**Kick-off: 140 mm computer case fan**

Builders of desktop computers are asking us for a quiet 140 mm case fan whose speed the motherboard sets. We plan 200,000 a year.

**It must fit what exists**
- Cases take a fan 140 x 140 x 25 mm, held by four self-cutting 5 mm fan screws on a 124.5 mm square, from either face. Nothing may stand proud of either face, wires included.
- The motherboard has a four-pin header of 2.54 mm pitch: ground, 12 V, speed signal, control. Its locking tab is 5.08 mm wide, 2.29 mm from the pins, beside pins 1 to 3. Control comes as pulses at 25 kHz; the board expects two speed pulses a turn.

**What it must do**
- Move at least 110 m³/h in free air, at no more than 1,700 rpm, because buyers choose it for quiet.
- Draw no more than 0.25 A at 12 V, starting included. Users hang four fans on one 1 A header.
- Start every time, in any attitude.
- Come to no harm when a cable blocks the blades and the power stays on.
- Run 30,000 hours in air of 0 to 50 °C.
- Weigh no more than 200 g without its cable, since computers are shipped with the fans hanging on thin sheet.

**Money and works**
- The works cost should stay under 4.50 dollars.
- We are moulders and small-motor makers. The assembly line is not staffed to drive small screws or to sort parts to fit each other.

Please come back with a design, the order of assembly, and a plain statement of which targets are met, which are not, and which need testing.

The designer's answer:

**What the brief asks of the air and the rotor**

- 110 m³/h is 0.031 m³/s. Between a 40.6 mm hub and 132 mm blade tips there are 0.0124 m², so the air must leave at 2.5 m/s.
- The rotor weighs about 0.6 N. Blowing against a blocked outlet at an estimated 19 Pa adds 19 x 0.0124 = 0.24 N toward the intake. At worst, about 0.85 N pulls the rotor out of its bearing.

**Fitting a motor and blades into 25 mm**

1. *The rotor runs round the stator.* The ring magnet has a 16 mm inner radius. An inner rotor in the same hub would have its air gap at about 9 mm, and for equal length and magnetic pull would give (9/16)² = 0.32 of the torque. The hub that holds the outer cup also carries the blades.

2. *The struts stand on the outlet side.* On the intake side, the blades would cut through the struts' wakes. Four struts run tangentially from the motor seat, so each blade edge crosses a strut gradually. Nine blades and four struts share no factor, so no two blades reach struts at the same moment. The blades clear the struts by about 1.6 mm when new. Staggered notches in the trailing edges are meant to spread the noise.

3. *The frame is glass-filled PBT (PBT-GF30).* It weighs about 90 g. In die-cast aluminium it would weigh 90 x 2.70/1.53 = 159 g and bring the fan to 244 g, over the limit. Two 4.5 mm flanges joined by a thin shroud take screws from either face.

**Holding the rotor for 30,000 hours**

4. *One oil-filled bronze sleeve, not two ball bearings.* Two 3 x 8 x 4 mm ball bearings would fit the tube and last, but they cost more than a pressed sleeve and need a preload. The cost aim decides for the sleeve, 8 mm across and 9 mm long, on a 2.99 mm shaft.

5. *A magnet sets the rotor's place.* With a plain end stop, the rotor would hang on its retaining ring in some attitudes. A 6 x 4 mm neodymium magnet behind a 0.8 mm acetal disc draws the shaft's domed tip onto the disc with an estimated 1.3 N, against the 0.85 N. The shaft is 420 stainless, which is magnetic and hardens.

6. *A snap ring is only the emergency stop.* An acetal ring springs into the shaft's groove. It stops the rotor after 0.35 mm of outward travel and lets the tip wear 0.6 mm into the disc.

7. *The bearing is closed by welds.* The line drives no screws, so an oil seal at the front and a magnet holder at the rear are welded ultrasonically into the tube. Both are in the frame's PBT. The sleeve is shut in between a shoulder and the seal, so one at the loose end of its tolerance can't come out, though it could turn or shift by 0.2 mm.

**Starting every time on a 0.25 A share**

8. *Four poles, one winding.* Four coils of 230 turns in series have 4 x 6.7 = 26.8 ohm. A single winding has a dead point, so each pole face slopes from 15.6 to 15.4 mm radius and parks the rotor past it. The air gap is 0.4 to 0.6 mm. The ring magnet is rubber-bonded ferrite; a neodymium ring would spend money on torque that the blades don't need.

9. *The position sensor must beat the bearing magnet.* The rotor magnet reaches 2.5 mm past the core toward the board. It gives the Hall latch an estimated 14 mT. The bearing magnet takes 4.5 and the winding 1.9, leaving about 7.6 mT against a threshold of 3.4 at most.

10. *The board limits the current.* A blocked winding would draw 12/26.8 = 0.45 A. The bridge chops at 3.3 V/(10 x 1.6 ohm) = 0.206 A, and the controller, once programmed, is to cut out after 0.6 s and retry 3.6 s later. The mean heat is then 0.206² x 26.8 x 0.6/4.2 = 0.16 W. A sense resistor of 1.2 ohm would give a third more starting torque, but would let 0.275 A pass during run-up, over the 0.25 A even before the board's own draw. One of 1.5 ohm would pass 0.22 A, which with the board's 0.03 A leaves nothing for tolerance.

11. *The wires lie inside one strut.* A 5.5 mm channel takes four 1.25 mm wires side by side under two tabs. They then drop through a slot in the flange.

**How each piece is made at 200,000 a year**

- Frame: injection moulded, with four slides between the flanges. The intake-side core forms throat and sleeve seat together, which keeps them concentric. Throat and flange edges have 0.6 to 1° of draft; the seats of sleeve and core are straight.
- Impeller: moulded over the shaft. Its blades don't overlap in plan, so the mould needs no slides.
- Seal, magnet holder (PBT-GF30), lock ring, wear disc (acetal), insulators (PA6): moulded, with main walls of 0.6 mm or more.
- Sleeve: pressed, sintered, sized and oiled; its outer chamfers end in flats for the punches.
- Shaft: turned, hardened, ground and tumbled.
- Yoke: drawn from DC01 steel in one stroke, pierced and zinc plated.
- Core: twelve sheets of 0.5 mm M400-50A, locked together by dimples in the stamping die.
- Board: FR4, with all parts on the side that faces the rotor.
- Label: die cut from polyester film.

**Bought**

Ring magnet, 6 x 4 mm magnet, enamelled wire, terminal pins, grease, the board's electronic parts (not drawn), and the plug made up on its cable.

**Order of assembly**

1. Press the pins into the rear insulator, fit both insulators to the core, and wind the coils.
2. Solder the board to the pins and the cable to the board.
3. Press and heat-stake the yoke into the impeller, glue in the ring magnet, magnetise and balance.
4. From the rear of the frame: wear disc, holder (welded), magnet (glued).
5. From the front: grease, lock ring, sleeve, seal (welded).
6. Glue the stator on the tube and lay in the wires.
7. Push in the rotor until it snaps through the lock ring.
8. Run it, then stick on the label.

**Check against the brief**

- Envelope and mounting: met. 140 x 140 x 25 mm, with 4.3 mm holes on 124.5 mm in both flanges. The rotor stays 1.2 mm inside the intake face, 0.85 mm when pulled to its stop; the label is flush and the wires lie below it.
- Header: the plug matches, with contacts at 2.54 mm, ribs 5.5 mm apart for the 5.08 mm tab, and its face 2.2 mm from the contacts, under the tab's 2.29 mm. Control and speed signals are to be tested; the controller's program is still to be written.
- Airflow and speed: estimated 126 m³/h at 1,500 rpm, and a full speed of about 1,550 rpm. To be tested.
- Current: estimated 0.16 A running. Blocked, the winding takes 0.206² x 26.8/12 = 0.095 A and the board up to 0.03 A, together 0.125 A. During run-up the bridge lets 0.206 A pass, and with the board's own draw that makes 0.206 + 0.03 = 0.236 A. This leaves 0.014 A, or 7% of the bridge's limit, for its tolerance. To be tested, above all the run-up current on boards whose limit lies at the top of its tolerance. Starting and full speed must be tested with the same limit. If any board passes 0.25 A, it needs a larger sense resistor.
- Starting, and blocked blades: to be tested, once the controller's program has its cut-out.
- Life and temperature: estimated 35,000 hours for the pivot. The sleeve's oil loss at 50 °C is still to be worked out. To be tested.
- Mass: met, 175 g against 200 g without the cable.
- Cost: not costed; the sum against 4.50 dollars is due before release. The sleeve bearing and ferrite ring serve it.
- Line limits: met for screws, as there are none to drive. Whether every sleeve can go in unsorted isn't shown, because of the fit below.

Weak spots that I accept, except the first, which stays open:

- The tube's bore varies by ±0.045 mm and the sleeve by ±0.015. The 0.03 mm press can therefore be 0.03 loose or 0.09 tight. A loose sleeve may turn, and a tight one stretches the tube by up to 0.09/8 = 1.1%, for which creep and cracking must be worked out. The core pin must be lapped to mid-band and the first lots gauged. If they still spread that far, the bore needs a closer tolerance.
- The tip clearance is 1.8 mm at its narrowest, which costs pressure. Pressure against a radiator is not worked out.
- The welded bearing cannot be opened for repair.
- The board needs about 6.8 V, so the fan can't be slowed far by lowering its supply.

design.py (build123d, millimetres) builds the pieces and their assembly, and ends with product, the parts list, where each made piece names the folder of its shop programs. Its other words: bodies: what moves as one, the first standing still; joins: how the copies of a body hold; joints: a tree, each at 0 in the pose drawn; flexible: thin and springy; cables: drawn only; order: each copy with the way it comes from, and how far; show: about six seconds of the product at work; set: formed after fitting; part_of: the larger machine; in_place: wound, tied or threaded where it sits; yearly: how many are made in a year; spec: the ratings, loads, sizes and flows of such a product; tolerances: datums, sizes and fits that matter, by piece.

FILE: design.py
"""140 mm four-wire case fan, lying on its intake face with the struts upward."""
from math import cos, radians, sin, tan

from build123d import *


DRAFT, LEAST_DRAFT, SHUT_DRAFT = 1, 0.6, 4
GLUE, SLIP = 0.05, 0.1  # gaps a side
PRESS, LIGHT_PRESS = 0.08, 0.03  # interference on the diameter
WELD, WELD_L = 0.2, 0.7  # what an ultrasonic shear weld melts off the diameter, and over what length
LOW = (Align.CENTER, Align.CENTER, Align.MIN)


def polar(r, angle):
    return r * cos(radians(angle)), r * sin(radians(angle))


# Frame: the 140 mm fan mount, with holes for self-cutting 5 mm fan screws
SIDE, HEIGHT, CORNER_R, FLANGE = 140, 25, 4.5, 4.5
HOLE_PITCH, HOLE_D = 124.5, 4.3
BORE_R, MOUTH_R, INTAKE_FLARE, RIM = 67.8, 70.5, 3, 1.8
SHROUD_R, FLAT_W, FLAT_STEP = 69.7, 38, 0.2
POCKET_R, POCKET_RIM, POCKET_DEPTH, POCKET_TIP_R, BOSS_R, BOSS_BLEND = 72.8, 3, 1.8, 1.5, 5.7, 2.2
SLOT_X, SLOT_Y, SLOT_L, SLOT_W, SLIT_X, SLIT_W = 40.2, -65.5, 12.4, 3.8, 41.2, 1.8
ARROW_X, ARROW_Z, ARROW_DEPTH = 9.5, 13, 0.3
UNDER = HEIGHT - FLANGE

# Motor seat and struts; in its own axes a strut runs along x, on the -y side of the seat
SEAT_R, SEAT_RIM, SEAT_FLOOR = 20.5, 1.6, 23
STRUT_W, STRUT_TOP, STRUT_BEVEL, STRUT_END, WIRE_STRUT_ANGLE = 5, 2.8, 3.2, 68, -45
RAIL_Y, RAIL_W, RAIL_START, RAIL_END = -11.1, 1.3, 25.3, 72
FLOOR_Z, FLOOR_START, CHANNEL_END = 22, 26, 77.6
TAB_L, TAB_W, TAB_T, TAB_R = 5, 3.7, 1.2, 0.8
NOTCH_AT, NOTCH_SIZE = (2.9, -19.4), (9.2, 5)
CHANNEL_Y = (STRUT_TOP - SEAT_R, RAIL_Y - RAIL_W)
TABS = [(33, CHANNEL_Y[1] - TAB_W / 2), (59.5, CHANNEL_Y[0] + TAB_W / 2)]
FLANGE_GATE, SEAT_GATE, GATE_MARK_D, GATE_D = (66.4, 31), (4.4, 21.1), 3.4, 1.4
GATES = [Rot(0, 0, a) * Pos(*at, HEIGHT) for at, step in ((FLANGE_GATE, 90), (SEAT_GATE, 180)) for a in range(0, 360, step)]
LABEL_D, LABEL_T, WINDOW_R, BIAS_D = 37.5, 0.2, 4.4, 6

# Bearing, from the label downward
BIAS_H, HOLDER_D, HOLDER_H = 4, 9, 3.5
DISC_D, DISC_T, GATE_FLAT, NECK_D = 7.5, 0.8, 0.3, 3.8
WEAR_ROOM = 0.8  # between rotor and bearing, for the dome to bed into the wear disc
SHAFT_D, SHAFT_PLAY, SHAFT_L, HEAD_L, GROOVE_D, GROOVE_L = 3, 0.01, 17.5, 1.5, 2.3, 1.6
DOME_R, DOME_H, LEAD_IN, KNURL_D, KNURL_L, ANCHOR_L = 0.7, 0.06, 1.2, 3.2, 2.8, 1
LOCK_D, LOCK_BORE, LOCK_T, JAW_W, LOCK_ROOM_D, LOCK_FLOAT, END_PLAY = 5.5, 2.4, 0.8, 1.5, 6.4, 0.15, 0.35
SLEEVE_D, SLEEVE_L, SLEEVE_EDGE, VENTS, VENT_DEPTH = 8, 9, 0.2, 3, 0.3
SEAL_D, SEAL_H, SEAL_T, SEAL_BORE, SEAL_HOLLOW, SEAL_LIP = 10.4, 2.4, 0.8, 5.2, 6.6, 0.6
WELD_BORE, WELD_BORE_L = 8.5, 1.3
TUBE_D, TUBE_FOOT_D, KEY_W, KEY_H, KEY_ANGLE = 11, 12.6, 1.2, 0.5, 20
LABEL_Z = HEIGHT - LABEL_T
HOLDER_Z = LABEL_Z - BIAS_H
DISC_Z = HOLDER_Z - DISC_T
LEDGE_Z = DISC_Z - SLIP
SHAFT_Z = DISC_Z - SHAFT_L
LOCK_Z = DISC_Z - HEAD_L - END_PLAY - LOCK_T
SLEEVE_Z = LOCK_Z - SLEEVE_L
SEAL_Z = SLEEVE_Z - 2 * SLIP - SEAL_H
TUBE_Z = SEAL_Z + SEAL_T

# Stator and board
TEETH, SHEETS, SHEET_T, STACK_Z = 4, 12, 0.5, 9
STATOR_R, LOPSIDED, SHOE_R, RING_R, TOOTH_W, SLOT_MOUTH = 15.5, 0.1, 13.7, 7.8, 4, 1.8
DIMPLE_D, DIMPLE_H, DIMPLE_R, DIMPLE_PRESS = 1.2, 0.25, 7.8, 0.02
LINER, PLATE_R, COLLAR_R, GUARD_T, GUARD_H, GUARD_W = 0.7, 14.5, 8.3, 0.8, 3.5, 10
COIL_X, COIL_L, COIL_BUILD = 8.5, 3.3, 2.6
PIN_D, PIN_L, PIN_PRESS, PIN_GRIP, PIN_R, POST_D, POST_H = 1, 5.5, 0.03, 2.5, 9.4, 2.8, 4
BOARD_D, BOARD_BORE, BOARD_T, BOARD_Z = 36.6, 13.2, 1, 20.2
PAD_X, PAD_Y, PITCH, PAD_HOLE, PIN_HOLE = -0.9, -15.4, 2.54, 0.8, 1.2
STACK = SHEETS * SHEET_T
STACK_TOP = STACK_Z + STACK
DIMPLES = [polar(DIMPLE_R, a) for a in (90, 180, 270)]  # three, so that the rear insulator fits one way only
PIN_ANGLES = (45, 315, 225)  # start and end of the winding, and an anchor
PINS = [polar(PIN_R, a) for a in PIN_ANGLES]
PADS = [(PAD_X + k * PITCH, PAD_Y) for k in range(4)]

# Impeller; heights from the hub's face
HUB_Z, HUB_R, HUB_H, HUB_WALL, HUB_EDGE = 1.2, 20.3, 18.3, 1.6, 1.2
BLADES, TIP_R, BLADE_ANGLE, LEAD_Z, EDGE = 9, 66, 11, 1.3, 0.8
# Blade sections: x; y of the leading edge; y and z of the trailing edge; camber; thickness added in the middle
BLADE = [(15, -1, 8, 17.4, 0.8, 0.9), (28, -1.7, 13.9, 17.2, 1.4, 0.8), (41, -4.4, 17.1, 16.9, 2, 0.7),
         (54, -9.9, 17.7, 16.5, 2.6, 0.6), (67, -18.5, 15.2, 16, 3.1, 0.5)]
# Where the two notches start on the trailing edge, for three blades in turn
NOTCHES = [((34.5, 15.9), (41.3, 17.1)), ((49.3, 17.8), (54.6, 17.6)), ((39.5, 16.9), (46.2, 17.7))]
NOTCH_DEPTH, NOTCH_L = 2.2, 5
# Inside of the hub
HUB_BOSS_D, NOSE_D = 7, 4.6
HUB_BOSS_H, NOSE_H = SEAL_Z - WEAR_ROOM - HUB_Z, SLEEVE_Z - WEAR_ROOM - HUB_Z
YOKE_D, YOKE_T, YOKE_H, YOKE_R, YOKE_HOLE = 37, 0.8, 15.2, 2.4, 14
MAGNET_BORE, MAGNET_H = 32, 11.5  # it reaches as near to the Hall latch as the board's tall parts and WEAR_ROOM allow
STUD_D, STUD_HOLE, STUD_R, STAKE_D, STAKE_H = 2.25, 2.5, 11, 4.5, 0.8
YOKE_Z = HUB_Z + HUB_WALL
STUDS = [polar(STUD_R, a) for a in (0, 120, 240)]

# Cable: ground, 12 V, speed signal, control
WIRE_D, COLOURS, LAY = 1.25, ("black", "#e8b830", "#0f8a72", "#1c78d0"), (270, 90, 0, 180)
SLEEVING_D, SLEEVING_START = 4.4, (59.5, -72.6, 6.5)
# The rest of the 400 mm cable, and its plug for the four-pin fan header of 2.54 mm pitch
PLUG_L, PLUG_W, PLUG_H, PLUG_X, PLUG_Y = 12.8, 10.8, 4.8, 10, -95
CONTACT_Z, RIB_L, RIB_W, RIB_GAP, RAMP_H = 2.6, 7, 1, 5.5, 0.4
LOOP = [(81, -97, -75), (55, -121, 180), (-45, -121, 180), (-58, -108, 90), (-45, PLUG_Y, 0), (PLUG_X - 14, PLUG_Y, 0)]  # x, y, heading


def draft(height):
    return height * tan(radians(LEAST_DRAFT))


def turned(*corners):
    """A body of revolution about z, from the (r, z) corners of its half section."""
    with BuildPart() as body:
        with BuildSketch(Plane.XZ):
            Polygon(*corners, align=None)
        revolve()
    return body.part


def ring(outer, inner, height):
    return turned((inner / 2, 0), (outer / 2, 0), (outer / 2, height), (inner / 2, height))


def waist(reach):
    """The open room between the flanges, which widens outward for the mould's slides."""
    rise = (reach - SHROUD_R) * tan(radians(DRAFT))
    return turned((SHROUD_R, FLANGE), (reach, FLANGE - rise), (reach, UNDER + rise), (SHROUD_R, UNDER))


def spider(z, lean, width, blend):
    """Plan of the seat and its four tangential struts at one height; the wire strut has no bevel."""
    radius = SEAT_R - lean
    with BuildSketch() as plan:
        Circle(radius)
        for k in range(4):
            with Locations(Rot(0, 0, WIRE_STRUT_ANGLE + 90 * k) * Pos(0, -radius)):
                Rectangle(STRUT_END, (width if k else STRUT_TOP) - 2 * lean, align=Align.MIN)
        fillet([v for v in vertices() if Vector(v).length < SEAT_R + 1 and min(abs(v.X), abs(v.Y)) < SEAT_R / 2], blend)
    return Pos(0, 0, z) * plan.face()


def wire_ways():
    """The notch in the seat's rim and the windows under the two wire tabs."""
    with BuildPart() as ways:
        with BuildSketch(Plane.XY.offset(UNDER)), Locations(NOTCH_AT):
            Rectangle(*NOTCH_SIZE)
        extrude(amount=SEAT_FLOOR - UNDER, taper=SHUT_DRAFT)
        with BuildSketch(Plane.XY.offset(UNDER).rotated((0, 0, WIRE_STRUT_ANGLE))), Locations(*TABS):
            Rectangle(TAB_L + 2, TAB_W + 0.9)
        extrude(amount=FLANGE - TAB_T, taper=SHUT_DRAFT)
    return ways.part


def make_frame():
    top, along = Plane.XY.offset(HEIGHT), Plane.XY.rotated((0, 0, WIRE_STRUT_ANGLE))
    with BuildPart() as corners:  # pockets, cable slot and screw holes of one flange
        with BuildSketch(top):
            Rectangle(SIDE - 2 * POCKET_RIM, SIDE - 2 * POCKET_RIM)
            Circle(POCKET_R, mode=Mode.SUBTRACT)
            with GridLocations(HOLE_PITCH, HOLE_PITCH, 2, 2):
                Circle(BOSS_R, mode=Mode.SUBTRACT)
            with GridLocations(SIDE, SIDE, 2, 2):
                Rectangle(SIDE - HOLE_PITCH, SIDE - HOLE_PITCH, mode=Mode.SUBTRACT)
            fillet([v for v in vertices() if Vector(v).length > POCKET_R + 1], BOSS_BLEND)  # each boss blends into both rims
            fillet([v for v in vertices() if Vector(v).length < POCKET_R + 0.1], POCKET_TIP_R)
        extrude(amount=-POCKET_DEPTH, taper=5)
        with BuildSketch(top):
            with Locations((SLOT_X, SLOT_Y)):
                RectangleRounded(SLOT_L, SLOT_W, 1.5)
            with Locations((SLIT_X, -SIDE / 2)):
                Rectangle(SLIT_W, 8)
        extrude(amount=-FLANGE - 0.5, taper=DRAFT)
        with Locations(top), GridLocations(HOLE_PITCH, HOLE_PITCH, 2, 2):
            Cylinder(HOLE_D / 2, 2 * FLANGE + 1)
    with BuildPart() as between:  # the shroud keeps a flat on each side, a step below the flanges
        add(waist(SIDE))
        with BuildSketch(), PolarLocations(SIDE / 2 - FLAT_STEP - 3, 4):
            Trapezoid(FLAT_W + 10, 6, 50, rotation=-90)
        extrude(amount=HEIGHT, mode=Mode.SUBTRACT)
    with BuildPart() as throat:  # the flared mouths stop short of the four sides
        with BuildSketch(Plane.XY.offset(HEIGHT / 2)):
            Rectangle(SIDE - 2 * RIM - 0.3, SIDE - 2 * RIM - 0.3)
        extrude(amount=HEIGHT / 2, taper=-LEAST_DRAFT)
        mirror(about=Plane.XY.offset(HEIGHT / 2))
        add(turned((0, 0), (MOUTH_R, 0), (BORE_R + draft(UNDER - INTAKE_FLARE), INTAKE_FLARE), (BORE_R, UNDER), (MOUTH_R, HEIGHT), (0, HEIGHT)), mode=Mode.INTERSECT)
    with BuildPart() as frame:
        with BuildSketch(Plane.XY.offset(HEIGHT / 2)):
            RectangleRounded(SIDE, SIDE, CORNER_R)
        extrude(amount=UNDER - HEIGHT / 2)
        extrude(faces().sort_by(Axis.Z)[-1], FLANGE, taper=DRAFT)
        fillet(edges().group_by(Axis.Z)[-1], 0.5)
        add(corners, mode=Mode.SUBTRACT)
        mirror(about=Plane.XY.offset(HEIGHT / 2))  # the intake face is like the other
        add(between, mode=Mode.SUBTRACT)
        add(throat, mode=Mode.SUBTRACT)
        # Seat and struts, bevelled on their inner side
        loft([spider(UNDER, 0, STRUT_W, 1.4), spider(HEIGHT - STRUT_BEVEL, 0.03, STRUT_W, 1.4), spider(HEIGHT, 0.1, STRUT_TOP, 1.8)], ruled=True)
        # Wire channel: rail, floor, way through the flange and two tabs
        with BuildSketch(along.offset(UNDER)), Locations((RAIL_START, RAIL_Y)):
            Rectangle(RAIL_END - RAIL_START, RAIL_W, align=(Align.MIN, Align.MAX))
        extrude(amount=FLANGE, taper=DRAFT)
        with Locations(along * Pos(FLOOR_START, RAIL_Y - RAIL_W / 2, UNDER)):
            Box(STRUT_END - FLOOR_START, 7, FLOOR_Z - UNDER, align=(Align.MIN, Align.MAX, Align.MIN))
        with BuildSketch(along.offset(FLOOR_Z)), Locations((FLOOR_START, CHANNEL_Y[0] - 0.1)):
            Rectangle(CHANNEL_END - FLOOR_START, CHANNEL_Y[1] - CHANNEL_Y[0] + 0.2, align=Align.MIN)
        extrude(amount=FLANGE, taper=-DRAFT, mode=Mode.SUBTRACT)
        with BuildSketch(along.offset(HEIGHT)):
            for (x, y), side in zip(TABS, (1, -1)):
                with Locations((x, y)):
                    Rectangle(TAB_L, TAB_W + 0.4)
                with Locations((x, y + side * (TAB_W / 2 + 0.4))):  # its root, inside the wall
                    Rectangle(TAB_L + 4 * TAB_R, 0.5)
                fillet([v for v in vertices() if abs(v.X - x) < TAB_L / 2 + 0.1], TAB_R)
        extrude(amount=-TAB_T)
        add(wire_ways(), mode=Mode.SUBTRACT)
        # Hollow of the seat, and the bearing tube: tapered up to the stator's seat, with a pointed key
        with Locations((0, 0, UNDER)):
            Cylinder(SEAT_R - SEAT_RIM, SEAT_FLOOR - UNDER, align=LOW, mode=Mode.SUBTRACT)
        tube, foot, key = TUBE_D / 2 - GLUE, TUBE_FOOT_D / 2, KEY_W / 2 - SLIP
        add(turned((0, TUBE_Z), (tube - 0.15, TUBE_Z), (tube, STACK_Z), (tube, STACK_TOP), (foot - 0.1, STACK_TOP),
                   (foot, SEAT_FLOOR - 0.6), (foot + 0.6, SEAT_FLOOR), (0, SEAT_FLOOR)))
        with BuildSketch(Plane.YZ.rotated((0, 0, KEY_ANGLE)).offset(tube)), Locations((0, STACK_Z)):
            Polygon((0.2, 0), (key, 1), (key, STACK), (-key, STACK), (-key, 1), (-0.2, 0), align=None)
        extrude(amount=KEY_H, both=True)
        # From the front: the seal's weld bore, which the oiled sleeve passes untouched, the sleeve's seat and the lock ring's room.
        # From the rear: the label's recess and the seats of holder and wear disc
        mouth, bore, room, neck, roof = WELD_BORE / 2, SLEEVE_D / 2, LOCK_ROOM_D / 2, NECK_D / 2, LOCK_Z + LOCK_T + LOCK_FLOAT
        step, disc, rear, recess = TUBE_Z + WELD_BORE_L, DISC_D / 2 + 2 * SLIP, HOLDER_D / 2, LABEL_D / 2 + 0.3
        add(turned((0, TUBE_Z), (mouth, TUBE_Z), (mouth, step - 0.2), (bore, step + 0.1), (bore, LOCK_Z), (room, LOCK_Z), (room, roof), (neck, roof),
                   (neck, LEDGE_Z), (disc, LEDGE_Z), (disc, HOLDER_Z), (rear, HOLDER_Z), (rear, LABEL_Z), (recess, LABEL_Z), (recess, HEIGHT),
                   (0, HEIGHT)), mode=Mode.SUBTRACT)
        with Locations(*GATES):  # sunk gate marks, each with its pip
            Cylinder(GATE_MARK_D / 2, 1, mode=Mode.SUBTRACT)
            Cylinder(GATE_D / 2, 0.5, align=(Align.CENTER, Align.CENTER, Align.MAX))
        with BuildSketch(Plane.XZ.offset(SIDE / 2 - FLAT_STEP)):  # arrows for the ways of flow and turning
            with Locations(Pos(-ARROW_X, ARROW_Z) * Rot(0, 0, 90), Pos(ARROW_X, ARROW_Z) * Rot(0, 0, 180)):
                Polygon((3.5, 0), (0.3, 2.7), (0.3, 1.2), (-3.5, 1.2), (-3.5, -1.2), (0.3, -1.2), (0.3, -2.7), align=None)
        extrude(amount=-ARROW_DEPTH, mode=Mode.SUBTRACT)
    return frame.part


def make_blade():
    """One blade along x, concave toward the struts, with blunt edges."""
    with BuildPart() as blade:
        for x, lead, trail, high, camber, belly in BLADE:
            a, b, e = Vector(lead, LEAD_Z), Vector(trail, high), EDGE / 2
            with BuildSketch(Plane.YZ.offset(x)):
                with BuildLine():
                    SagittaArc(a + (EDGE, -e), b + (0, -e), -camber - belly / 2)
                    Polyline(b + (0, -e), b + (0, e), b + (-EDGE, e))
                    SagittaArc(b + (-EDGE, e), a + (0, e), camber - belly / 2)
                    Polyline(a + (0, e), a + (0, -e), a + (EDGE, -e))
                make_face()
        loft()
    return blade.part


def under_blade():
    """The room under a blade, up to its middle; it falls away behind the trailing edge. The mould parts on it."""
    with BuildPart() as room:
        for x, lead, trail, high, camber, _ in BLADE:
            a, b = (lead + EDGE / 2, LEAD_Z), (trail - EDGE / 2, high)
            with BuildSketch(Plane.YZ.offset(x)):
                with BuildLine():
                    SagittaArc(a, b, -camber)
                    Polyline(b, (trail + 0.4, high), (trail + 1.6, -1), (a[0], -1), a)
                make_face()
        loft()
    return room.part


def make_impeller(staked=True):
    plain, shaft, lean = make_blade(), make_shaft(), draft(HUB_H)
    with BuildPart() as pad:  # the hub's draft runs upward over the blades, and downward under them
        add(under_blade())
        add(turned((HUB_R - 1, LEAD_Z), (HUB_R + 0.1, LEAD_Z), (HUB_R + 0.1 + lean, HUB_H), (HUB_R - 1, HUB_H)), mode=Mode.INTERSECT)
    with BuildPart() as impeller:
        Cone(HUB_R, HUB_R - lean, HUB_H, align=LOW)
        fillet(edges().sort_by(Axis.Z)[0], HUB_EDGE)
        for k, notches in enumerate(NOTCHES):
            with BuildPart(mode=Mode.PRIVATE) as blade:
                add(plain)
                with BuildSketch(), Locations(*notches):
                    Polygon((0, NOTCH_DEPTH), (0, -NOTCH_DEPTH), (2 * NOTCH_L, NOTCH_DEPTH), align=None)
                extrude(amount=HEIGHT, mode=Mode.SUBTRACT)
                add(pad)
            add([blade.part.rotate(Axis.Z, BLADE_ANGLE + n * 360 / BLADES) for n in range(k, BLADES, len(NOTCHES))])
        Cylinder(TIP_R, 2 * HEIGHT, rotation=(0, 0, BLADE_ANGLE + 180 / BLADES), mode=Mode.INTERSECT)
        # Hollow with the shaft's boss, whose nose throws creeping oil into the seal; the yoke has the draft of its seat
        grip, boss, nose, mouth = (YOKE_D - PRESS) / 2, HUB_BOSS_D / 2, NOSE_D / 2, HUB_WALL + YOKE_H
        add(turned((0, NOSE_H), (nose, NOSE_H), (nose + 0.03, HUB_BOSS_H + 0.2), (nose + 0.25, HUB_BOSS_H), (boss - 0.3, HUB_BOSS_H),
                   (boss, HUB_WALL + 0.6), (boss + 0.6, HUB_WALL), (grip - 0.6, HUB_WALL), (grip + draft(0.6), HUB_WALL + 0.6),
                   (grip + draft(YOKE_H), mouth), (grip + 0.5, HUB_H), (0, HUB_H)), mode=Mode.SUBTRACT)
        with Locations((0, 0, SHAFT_Z - HUB_Z)):
            add(shaft, mode=Mode.SUBTRACT)
        # Three studs key the yoke, and are staked over its floor with heat
        stud = YOKE_T if staked else YOKE_T + 1.5 * STUD_D
        with Locations(*[(*at, HUB_WALL) for at in STUDS]):
            Cone(STUD_D / 2, STUD_D / 2 - draft(stud), stud, align=LOW)
            if staked:
                add(Pos(0, 0, YOKE_T) * ring(STAKE_D, 0, STAKE_H))
    return impeller.part


def make_shaft():
    """A knurled, grooved end for the hub. At the other a groove, a shallow dome, and a cone that centres and spreads the lock ring"""
    r, knurl, dome = (SHAFT_D - SHAFT_PLAY) / 2, KNURL_D / 2, (DOME_R, SHAFT_L - DOME_H)
    with BuildPart() as shaft:
        with BuildSketch(Plane.XZ):
            with BuildLine():
                Polyline((0, SHAFT_L), (0, 0), (knurl - 0.2, 0), (knurl, 0.2), (knurl, KNURL_L), (r, KNURL_L), (r, SHAFT_L - LEAD_IN), dome)
                TangentArc((0, SHAFT_L), dome, tangent=(1, 0))
            make_face()
            for z, length in ((KNURL_L, ANCHOR_L), (SHAFT_L - HEAD_L - GROOVE_L, GROOVE_L)):
                with Locations((GROOVE_D / 2, z)):
                    Rectangle(1, length, align=Align.MIN, mode=Mode.SUBTRACT)
        revolve()
    return shaft.part


def make_yoke():
    """A drawn steel cup that closes the magnet's flux"""
    with BuildPart() as yoke:
        Cone(YOKE_D / 2, YOKE_D / 2 + draft(YOKE_H), YOKE_H, align=LOW)
        fillet(edges().sort_by(Axis.Z)[0], YOKE_R + YOKE_T)
        offset(amount=-YOKE_T, openings=faces().sort_by(Axis.Z)[-1])
        Hole(YOKE_HOLE / 2)
        with Locations(*STUDS):
            Hole(STUD_HOLE / 2)
    return yoke.part


def make_sleeve():
    """A light press all round. Grooves along its skin and across both ends let air out and oil back.
    The chamfers end in flats for the punches"""
    r, bore, c = (SLEEVE_D + LIGHT_PRESS) / 2, SHAFT_D / 2, SLEEVE_EDGE
    end = [(bore, c), (bore + c, 0), (r - c - 0.15, 0), (r - 0.15, c), (r, c)]
    with BuildPart() as sleeve:
        add(turned(*end, *[(x, SLEEVE_L - z) for x, z in reversed(end)]))
        with BuildSketch(), PolarLocations(r, VENTS):
            Circle(VENT_DEPTH)
        extrude(amount=SLEEVE_L, mode=Mode.SUBTRACT)
        for k in range(VENTS):
            with BuildSketch(Plane.YZ.rotated((0, 0, 360 * k / VENTS)).offset(bore / 2)), Locations((0, -c), (0, SLEEVE_L + c)):
                Circle(c + 0.18)
            extrude(amount=r, mode=Mode.SUBTRACT)
    return sleeve.part

def make_oil_seal():
    """It is welded down until its flange meets the tube's end, clear of the sleeve; its pilot shuts the melt in.
    Behind its lip a gutter catches the oil that the hub's nose throws off"""
    bore, hollow, band, pilot = SEAL_BORE / 2, SEAL_HOLLOW / 2, (WELD_BORE + WELD) / 2, SLEEVE_D / 2 - GLUE
    return turned((bore, 0), (SEAL_D / 2, 0), (SEAL_D / 2, SEAL_T), (band, SEAL_T), (band, SEAL_T + WELD_L), (pilot, SEAL_T + WELD_L + 0.2),
                  (pilot, SEAL_H), (hollow, SEAL_H), (hollow - 0.05, SEAL_T), (bore + 0.15, SEAL_T + SEAL_LIP), (bore, SEAL_T + SEAL_LIP))

def make_lock_ring():
    """A slit ring: the shaft's lead-in spreads its two jaws, and they spring into the groove. It floats in its room"""
    with BuildPart() as lock:
        with BuildSketch():
            Circle(LOCK_D / 2)
            Circle(LOCK_D / 2 - LOCK_T, mode=Mode.SUBTRACT)
            Rectangle(JAW_W, LOCK_D - LOCK_T)
            Circle(LOCK_BORE / 2, mode=Mode.SUBTRACT)
            Rectangle(LOCK_D, JAW_W, align=(Align.MAX, Align.CENTER), mode=Mode.SUBTRACT)
        extrude(amount=LOCK_T)
    return lock.part


def make_wear_disc():
    """The stabilising magnet draws the shaft's dome against it with 1.3 N, for a rotor of 0.6 N. The holder backs its rim.
    A flat gives the gate room"""
    with BuildPart() as disc:
        Cylinder(DISC_D / 2, DISC_T, align=LOW)
        split(bisect_by=Plane.YZ.offset(DISC_D / 2 - GATE_FLAT), keep=Keep.BOTTOM)
    return disc.part


def make_grease():
    """The charge round the shaft's tip, as the tip leaves it"""
    return turned((SHAFT_D / 2 + SLIP, 0), (NECK_D / 2, 0), (NECK_D / 2, LEAD_IN), (DOME_R + SLIP, LEAD_IN))


def make_magnet_holder():
    """With the magnet in it, it plugs the tube's rear end. The gap round its pilot takes the weld's melt. The step round the wear disc sets its depth"""
    band, pilot, bore = (HOLDER_D + WELD) / 2, HOLDER_D / 2 - SLIP, BIAS_D / 2 + GLUE
    return turned((bore, 0), (band, 0), (band, WELD_L), (pilot, WELD_L + 0.2), (pilot - 0.03, HOLDER_H), (bore, HOLDER_H))


def make_label():
    """Self-adhesive film; its window shows the stabilising magnet."""
    with BuildPart() as label:
        with BuildSketch():
            Circle(WINDOW_R)
            Rectangle(LABEL_D, LABEL_D, align=(Align.CENTER, Align.MIN), mode=Mode.INTERSECT)
            window = fillet(vertices(), 0.5)
            Circle(LABEL_D / 2)
            add(window, mode=Mode.SUBTRACT)
        extrude(amount=LABEL_T)
    return label.part


def slots(lining):
    """The winding slots with their mouths, narrowed by a lining."""
    with BuildSketch() as plan:
        Circle(SHOE_R - lining)
        Circle(RING_R + lining, mode=Mode.SUBTRACT)
        with PolarLocations(STATOR_R / 2, TEETH):
            Rectangle(STATOR_R, TOOTH_W + 2 * lining, mode=Mode.SUBTRACT)
        fillet(vertices(), 0.5)
        with PolarLocations(SHOE_R, TEETH, 45):
            Rectangle(6, SLOT_MOUTH)
    return plan.sketch


def make_lamination():
    """Each pole face rises the way the rotor turns, so that it parks 4 degrees past its dead point.
    Half-sheared dimples lock the sheets into one core"""
    cut = slots(0)
    with BuildPart() as sheet:
        with BuildSketch():
            for k in range(TEETH):
                with BuildLine():
                    turn = 360 * k / TEETH
                    pole = ThreePointArc(polar(STATOR_R + LOPSIDED, turn - 45), polar(STATOR_R, turn), polar(STATOR_R - LOPSIDED, turn + 45))
                    Polyline(pole @ 1, (0, 0), pole @ 0)
                make_face()
            add(cut, mode=Mode.SUBTRACT)
            fillet([v for v in vertices() if Vector(v).length > SHOE_R - 0.1 and abs(abs(v.X) - abs(v.Y)) < SLOT_MOUTH], 0.3)
            Circle(TUBE_D / 2, mode=Mode.SUBTRACT)
            with PolarLocations(TUBE_D / 2, 1, KEY_ANGLE):
                RectangleRounded(2 * KEY_H + 0.6, KEY_W, 0.25, mode=Mode.SUBTRACT)
        extrude(amount=SHEET_T)
        with Locations(*DIMPLES):
            Cylinder(DIMPLE_D / 2, DIMPLE_H, align=LOW, mode=Mode.SUBTRACT)
            with Locations((0, 0, SHEET_T)):
                Cylinder((DIMPLE_D + DIMPLE_PRESS) / 2, DIMPLE_H, align=LOW)
    return sheet.part


def insulator(collar):
    """Half a bobbin: a plate on the stack, liners down its slots, a collar and four guards for the coils"""
    outer, inner = slots(SLIP), slots(LINER)
    with BuildPart() as half:
        with BuildSketch():
            Circle(PLATE_R)
            Circle(BOARD_BORE / 2, mode=Mode.SUBTRACT)
            add(inner, mode=Mode.SUBTRACT)
        extrude(amount=LINER)
        with BuildSketch():
            add(outer)
            add(inner, mode=Mode.SUBTRACT)
        extrude(amount=0.1 - STACK / 2)
        with BuildSketch(Plane.XY.offset(LINER)):
            Circle(SHOE_R - LINER + GUARD_T)
            Circle(SHOE_R - LINER, mode=Mode.SUBTRACT)
            with PolarLocations(SHOE_R, TEETH):
                Rectangle(5, GUARD_W, mode=Mode.INTERSECT)
        extrude(amount=GUARD_H - LINER, taper=LEAST_DRAFT)
        add(turned((COLLAR_R - GUARD_T, LINER), (COLLAR_R, LINER), (COLLAR_R - 0.05, collar), (COLLAR_R - GUARD_T + 0.05, collar)))
    return half.part


def make_front_insulator():
    return insulator(GUARD_H)


def dimple_pockets():
    with BuildPart() as pockets, Locations(*DIMPLES):
        Cylinder(DIMPLE_D / 2 + 0.15, DIMPLE_H + 0.05, align=LOW)
    return pockets.solids()


def make_rear_insulator():
    """Its collar carries the board, three posts on the collar carry the pins, and three pockets take the core's dimples"""
    half, pockets, root = insulator(BOARD_Z - STACK_TOP), dimple_pockets(), COLLAR_R - GUARD_T / 2
    with BuildPart() as rear:
        add(half)
        with BuildSketch():
            with Locations(*PINS):
                Circle(POST_D / 2)
            for angle in PIN_ANGLES:
                with PolarLocations((root + PIN_R) / 2, 1, angle):
                    Rectangle(PIN_R - root, POST_D)
        extrude(amount=POST_H, taper=DRAFT)
        with Locations(*[(*at, POST_H) for at in PINS]):
            Hole((PIN_D - PIN_PRESS) / 2, PIN_GRIP)
        add(pockets, mode=Mode.SUBTRACT)
    return rear.part


def make_coil():
    """230 turns of 0.16 mm wire on one tooth; four in series have 27 ohms"""
    wide, high = TOOTH_W + 2 * LINER, STACK + 2 * LINER
    with BuildPart() as coil:
        with BuildSketch(Plane.YZ):
            RectangleRounded(wide + 2 * COIL_BUILD, high + 2 * COIL_BUILD, COIL_BUILD)
            Rectangle(wide, high, mode=Mode.SUBTRACT)
        extrude(amount=COIL_L)
    return coil.part


def make_board():
    """It is fitted with its parts toward the rotor, so its y is the fan's -y"""
    with BuildPart() as board:
        Cylinder(BOARD_D / 2, BOARD_T, align=LOW)
        Hole(BOARD_BORE / 2)
        for places, d in ((PINS, PIN_HOLE), (PADS, PAD_HOLE)):
            with Locations(*[(x, -y) for x, y in places]):
                Hole(d / 2)
    return board.part


def make_plug():
    """For the Molex 47053 fan header, whose tab, 5.08 wide and 2.29 from the pins, stands beside pins 1 to 3. Two ribs straddle the tab
    and a ramp locks under it. The wires enter at x = 0; seen from there with the ribs up, pin 1 is on the right"""
    with BuildPart() as plug:
        Box(PLUG_L, PLUG_W, PLUG_H, align=(Align.MIN, Align.CENTER, Align.MIN))
        middle = Plane.XZ.offset(PITCH / 2)  # through pin 2
        for side in (1, -1):
            with BuildSketch(middle.offset(side * (RIB_GAP + RIB_W) / 2)), Locations((PLUG_L, PLUG_H)):
                Polygon((0, 0), (-1, RIB_W), (-RIB_L, RIB_W), (-RIB_L, 0), align=None)
            extrude(amount=RIB_W / 2, both=True)
        with BuildSketch(middle), Locations((PLUG_L, PLUG_H)):
            Polygon((0, 0), (-1.5, RAMP_H), (-2.5, 0), align=None)
        extrude(amount=RIB_GAP / 2, both=True)
        with Locations((PLUG_L, 0, CONTACT_Z)), GridLocations(0, PITCH, 1, 4):
            Box(12, 1.2, 1.2, mode=Mode.SUBTRACT)
    return plug.part


if __name__ == "__main__":
    lamination, coil, pin = make_lamination(), make_coil(), ring(PIN_D, 0, PIN_L)
    assembly = Compound(children=[
        Location() * make_frame(),  # Frame-1
        Location((0, 0, LABEL_Z)) * make_label(),  # Label-1
        Location((0, 0, HOLDER_Z + HOLDER_H), (180, 0, 90)) * make_magnet_holder(),  # Magnet holder-1
        Location((0, 0, HOLDER_Z)) * ring(BIAS_D, 0, BIAS_H),  # Stabilising magnet-1
        Location((0, 0, HOLDER_Z), (180, 0, 0)) * make_wear_disc(),  # Wear disc-1
        Location((0, 0, DISC_Z - LEAD_IN)) * make_grease(),  # Pivot grease-1
        Location((0, 0, LOCK_Z)) * make_lock_ring(),  # Lock ring-1
        Location((0, 0, SLEEVE_Z)) * make_sleeve(),  # Sleeve-1
        Location((0, 0, SEAL_Z)) * make_oil_seal(),  # Oil seal-1
        *[Location((0, 0, STACK_Z + k * SHEET_T)) * lamination for k in range(SHEETS)],  # Lamination
        Location((0, 0, STACK_Z), (180, 0, 0)) * make_front_insulator(),  # Front insulator-1
        Location((0, 0, STACK_TOP)) * make_rear_insulator(),  # Rear insulator-1
        *[Pos(0, 0, STACK_Z + STACK / 2) * place * coil for place in PolarLocations(COIL_X, TEETH)],  # Coil
        *[Location((*at, STACK_TOP + POST_H - PIN_GRIP)) * pin for at in PINS],  # Terminal pin
        Location((0, 0, BOARD_Z + BOARD_T), (180, 0, 0)) * make_board(),  # Board-1
        Location((0, 0, HUB_Z)) * make_impeller(),  # Impeller-1
        Location((0, 0, SHAFT_Z)) * make_shaft(),  # Shaft-1
        Location((0, 0, YOKE_Z)) * make_yoke(),  # Yoke-1
        Location((0, 0, YOKE_Z + YOKE_T + YOKE_R)) * ring(YOKE_D - 2 * YOKE_T, MAGNET_BORE, MAGNET_H),  # Rotor magnet-1
        Location((PLUG_X, PLUG_Y, 0)) * make_plug(),  # Plug-1
    ])


def sleeved(aside=0, up=0):
    """The way of the sleeving, or of a wire inside it, from the frame's corner toward the plug."""
    stations = [(*SLEEVING_START, -35, -0.25), *[(x, y, SLEEVING_D / 2, heading, 0) for x, y, heading in LOOP]]
    return [["frame", list(Vector(x, y, z + up) + polar(aside, heading + 90)), [*polar(1, heading), fall]] for x, y, z, heading, fall in stations]


def wire(k):
    """From its pad through the seat's notch, under both tabs, down the slot and through the sleeving to the plug."""
    lane, z = sum(CHANNEL_Y) / 2 + (k - 1.5) * (WIRE_D + 0.05), BOARD_Z + BOARD_T + WIRE_D / 2
    channel = [(Rot(0, 0, WIRE_STRUT_ANGLE) * Pos(x, lane, FLOOR_Z + 0.8)).position for x in (TABS[0][0] - 3, TABS[1][0] + 10)]
    aside, up = polar(1, LAY[k])
    return {"d": WIRE_D, "finish": COLOURS[k] + " plastic", "through": [
        ["frame", [*PADS[k], z], [0, -1, 0]],
        ["frame", [PADS[k][0], 0.5 * k - SEAT_R, SEAT_FLOOR - 0.75], [0.1, -1, 0.1]],
        *[["frame", list(at), [*polar(1, WIRE_STRUT_ANGLE), 0]] for at in channel],
        ["frame", [SLOT_X + 0.6 + 1.4 * k, SLOT_Y + 0.3, UNDER], [0.3, 0, -1]],
        ["frame", [SLIT_X + 9.5 + 2 * aside, SLOT_Y - 0.5 + 1.5 * aside, HEIGHT / 2 - 1 + 1.5 * up], [1, -0.5, -1]],
        *sleeved(aside, up),
        ["frame", [PLUG_X, PLUG_Y + (k - 1.5) * PITCH, CONTACT_Z], [1, 0, 0]]]}


def coil_end(k, side, z):
    """A point on the flank of coil k."""
    return list((Rot(0, 0, 90 * k) * Pos(COIL_X + COIL_L / 2, side * (TOOTH_W / 2 + LINER + COIL_BUILD), z)).position)


def magnet_wire(a, b):
    way = [q - p for p, q in zip(a, b)]
    return {"d": 0.16, "finish": "copper", "through": [["frame", a, way], ["frame", b, way]]}


UP, DOWN, WRAP_Z = [0, 0, 1], [0, 0, -1], STACK_TOP + POST_H + 0.6
SHEET_NAMES = [f"Lamination-{k + 1}" for k in range(SHEETS)]
COIL_NAMES = [f"Coil-{k + 1}" for k in range(TEETH)]
PIN_NAMES = [f"Terminal pin-{k + 1}" for k in range(len(PINS))]

product = {
    "name": "140 mm PWM computer case fan",
    "yearly": 200000,
    "part_of": "desktop computer",
    "pieces": {
        "Frame": {"folder": "frame", "material": "PBT-GF30", "finish": "#969794 plastic"},
        "Impeller": {"folder": "impeller", "material": "PBT-GF30", "finish": "#343c3a plastic", "set": True},
        "Label": {"folder": "label", "material": "PET", "finish": "#aaa7a2 plastic"},
        "Magnet holder": {"folder": "magnet_holder", "material": "PBT-GF30", "finish": "#969794 plastic"},
        "Oil seal": {"folder": "oil_seal", "material": "PBT-GF30", "finish": "#969794 plastic"},
        "Wear disc": {"folder": "wear_disc", "material": "acetal (POM)", "finish": "black plastic"},
        "Pivot grease": {"bought": "synthetic PAO bearing grease, 8 mg", "material": "grease", "finish": "#d8c890 plastic", "grams": 0.008},
        "Lock ring": {"folder": "lock_ring", "material": "acetal (POM)", "finish": "white plastic", "flexible": True},
        "Sleeve": {"folder": "sleeve", "material": "sintered bronze", "finish": "bronze"},  # its pores are filled with oil
        "Shaft": {"folder": "shaft", "material": "stainless steel 420", "finish": "stainless steel"},
        "Yoke": {"folder": "yoke", "material": "steel DC01", "finish": "zinc steel"},
        # The strip comes annealed, with a C5 insulating coat on both faces
        "Lamination": {"folder": "lamination", "material": "electrical steel M400-50A", "finish": "steel"},
        "Front insulator": {"folder": "front_insulator", "material": "PA6", "finish": "black plastic"},
        "Rear insulator": {"folder": "rear_insulator", "material": "PA6", "finish": "black plastic"},
        "Board": {"folder": "board", "material": "FR4", "finish": "green plastic"},
        # Only the wire is bought: it is wound on the stator, and drawn as a block
        "Coil": {"bought": "enamelled copper wire 0.16 mm, 230 turns, 6.7 ohm", "material": "copper", "finish": "copper", "grams": 1.4},
        # The knurl on the pin's foot is 1.2 across and cuts into its post; drawn plain
        "Terminal pin": {"bought": "knurled terminal pin 1 x 5.5, tinned brass", "material": "brass C260", "finish": "tin", "grams": 0.04},
        # A strip that is curled into the yoke's taper and magnetised there; drawn as a straight ring
        "Rotor magnet": {"bought": "rubber-bonded ferrite ring magnet 35.4 x 32 x 11.5, 4 poles, Br 0.24 T", "material": "ferrite", "finish": "#2b2622 plastic", "grams": 7.5},
        "Stabilising magnet": {"bought": "MAGNET 6x4"},  # neodymium N48, magnetised along its axis
        # It comes on its wires as a made-up cable; the contacts are not drawn
        "Plug": {"bought": "4-pin fan plug 2.54 mm (Molex 47054) with crimp contacts", "material": "PA6", "finish": "black plastic", "grams": 0.8},
    },
    "bodies": {"frame": ["Frame-1"], "rotor": ["Impeller-1", "Shaft-1", "Yoke-1", "Rotor magnet-1"]},
    "joins": [
        ["Impeller-1", "Shaft-1", "overmould"], ["Rotor magnet-1", "Yoke-1", "glue"],
        ["Yoke-1", "Impeller-1", "press"], ["Impeller-1", "Yoke-1", "stake"],  # the press fit centres the yoke, the stakes hold it
        # The light press centres the sleeve, shoulder and seal shut it in. Seal and holder are drawn with their weld stock
        ["Sleeve-1", "Frame-1", "press"], ["Oil seal-1", "Frame-1", "weld"], ["Magnet holder-1", "Frame-1", "weld"],
        ["Stabilising magnet-1", "Magnet holder-1", "glue"], ["Label-1", "Frame-1", "glue"],
        *[[a, b, "press"] for a, b in zip(SHEET_NAMES, SHEET_NAMES[1:])],
        *[[sheet, "Frame-1", "glue"] for sheet in SHEET_NAMES],
        *[[coil, half, "tie"] for coil in COIL_NAMES for half in ("Front insulator-1", "Rear insulator-1")],
        *[[pin, "Rear insulator-1", "press"] for pin in PIN_NAMES],
        *[[pin, "Board-1", "solder"] for pin in PIN_NAMES],
    ],
    # The rotor can also be drawn out by END_PLAY, against the magnet, until the shaft's head meets the lock ring
    "joints": [{"name": "spin", "type": "hinge", "on": "frame", "moves": "rotor", "at": [0, 0, SLEEVE_Z + SLEEVE_L / 2], "axis": DOWN}],
    "cables": [
        *[wire(k) for k in range(4)],
        {"d": SLEEVING_D, "finish": "black rubber", "through": sleeved()},  # braid with a heat-shrink piece at each end
        # The winding: from the first pin through the four coils, wound left and right in turn, to the second pin.
        # Its sense makes the rotor turn clockwise, seen from the struts
        magnet_wire([*PINS[0], WRAP_Z], coil_end(1, -1, STACK_TOP)),
        *[magnet_wire(coil_end(k, 1, STACK_Z), coil_end(k + 1, -1, STACK_Z)) for k in range(1, TEETH)],
        magnet_wire(coil_end(TEETH, -1, STACK_TOP), [*PINS[1], WRAP_Z]),
    ],
    "order": [
        # The die presses each sheet onto the one before, and gives out the core in one piece
        {"group": "core", "steps": [{"put": [sheet], "from": UP, "travel": 2} for sheet in SHEET_NAMES]},
        {"group": "pinned insulator", "steps": [  # the pins are pressed in while the posts stand on an anvil
            {"put": ["Rear insulator-1"]},
            {"put": PIN_NAMES, "from": UP, "travel": 6}]},
        {"group": "stator", "steps": [
            {"put": ["@core"]},
            {"put": ["Front insulator-1"], "from": DOWN, "travel": 8},
            {"put": ["@pinned insulator"], "from": UP, "travel": 8},
            {"put": COIL_NAMES, "in_place": "wound"},
            {"put": ["Board-1"], "from": UP, "travel": 6}]},
        {"group": "rotor", "steps": [
            {"put": ["Shaft-1"]},
            {"put": ["Impeller-1"], "from": DOWN, "travel": 22},  # it is moulded round the shaft
            {"put": ["Yoke-1"], "from": UP, "travel": 22},
            {"put": ["Rotor magnet-1"], "from": UP, "travel": 20}]},  # the rotor is then balanced with putty, which is not drawn
        {"put": ["Frame-1"]},
        {"put": ["Wear disc-1"], "from": UP, "travel": 6},
        {"put": ["Magnet holder-1"], "from": UP, "travel": 6},
        {"put": ["Stabilising magnet-1"], "from": UP, "travel": 6},
        {"put": ["Pivot grease-1"], "in_place": "poured"},
        {"put": ["Lock ring-1"], "from": DOWN, "travel": 25},  # on a mandrel, which centres it
        {"put": ["Sleeve-1"], "from": DOWN, "travel": 25},
        {"put": ["Oil seal-1"], "from": DOWN, "travel": 12},
        {"put": ["@stator"], "from": DOWN, "travel": 25},
        {"put": ["Plug-1"], "from": UP, "travel": 10},  # its wires are soldered to the board before the stator goes on
        {"put": ["@rotor"], "from": DOWN, "travel": 25},  # it snaps through the lock ring
        {"put": ["Label-1"], "from": UP, "travel": 5},
    ],
    # The light press: the tube's core pin is lapped at the mould's trial until the bore lies in the middle of its band
    "tolerances": {"Frame": {"features": [{"at": [0, 0, SLEEVE_Z + SLEEVE_L / 2], "d": SLEEVE_D, "size": [-0.045, 0.045]}]},
                   "Sleeve": {"features": [{"at": [0, 0, SLEEVE_L / 2], "d": SLEEVE_D + LIGHT_PRESS, "size": [-0.015, 0.015]},
                                           {"at": [0, 0, SLEEVE_L / 2], "d": SHAFT_D, "size": "H8"}]}},  # as the sizing pin leaves it
    "show": [{"move": {"spin": 90}, "seconds": 1.5}, {"move": {"spin": 1800}, "seconds": 4.5, "steady": True}],
    "spec": {"volts": 12, "watts": 2.4, "rpm": 1500, "grams": 175, "ambient": 50, "celsius": [-10, 60],
             "size": [None, None, HEIGHT], "mates": [["Frame-1", f"holes {HOLE_PITCH}"]]},
}
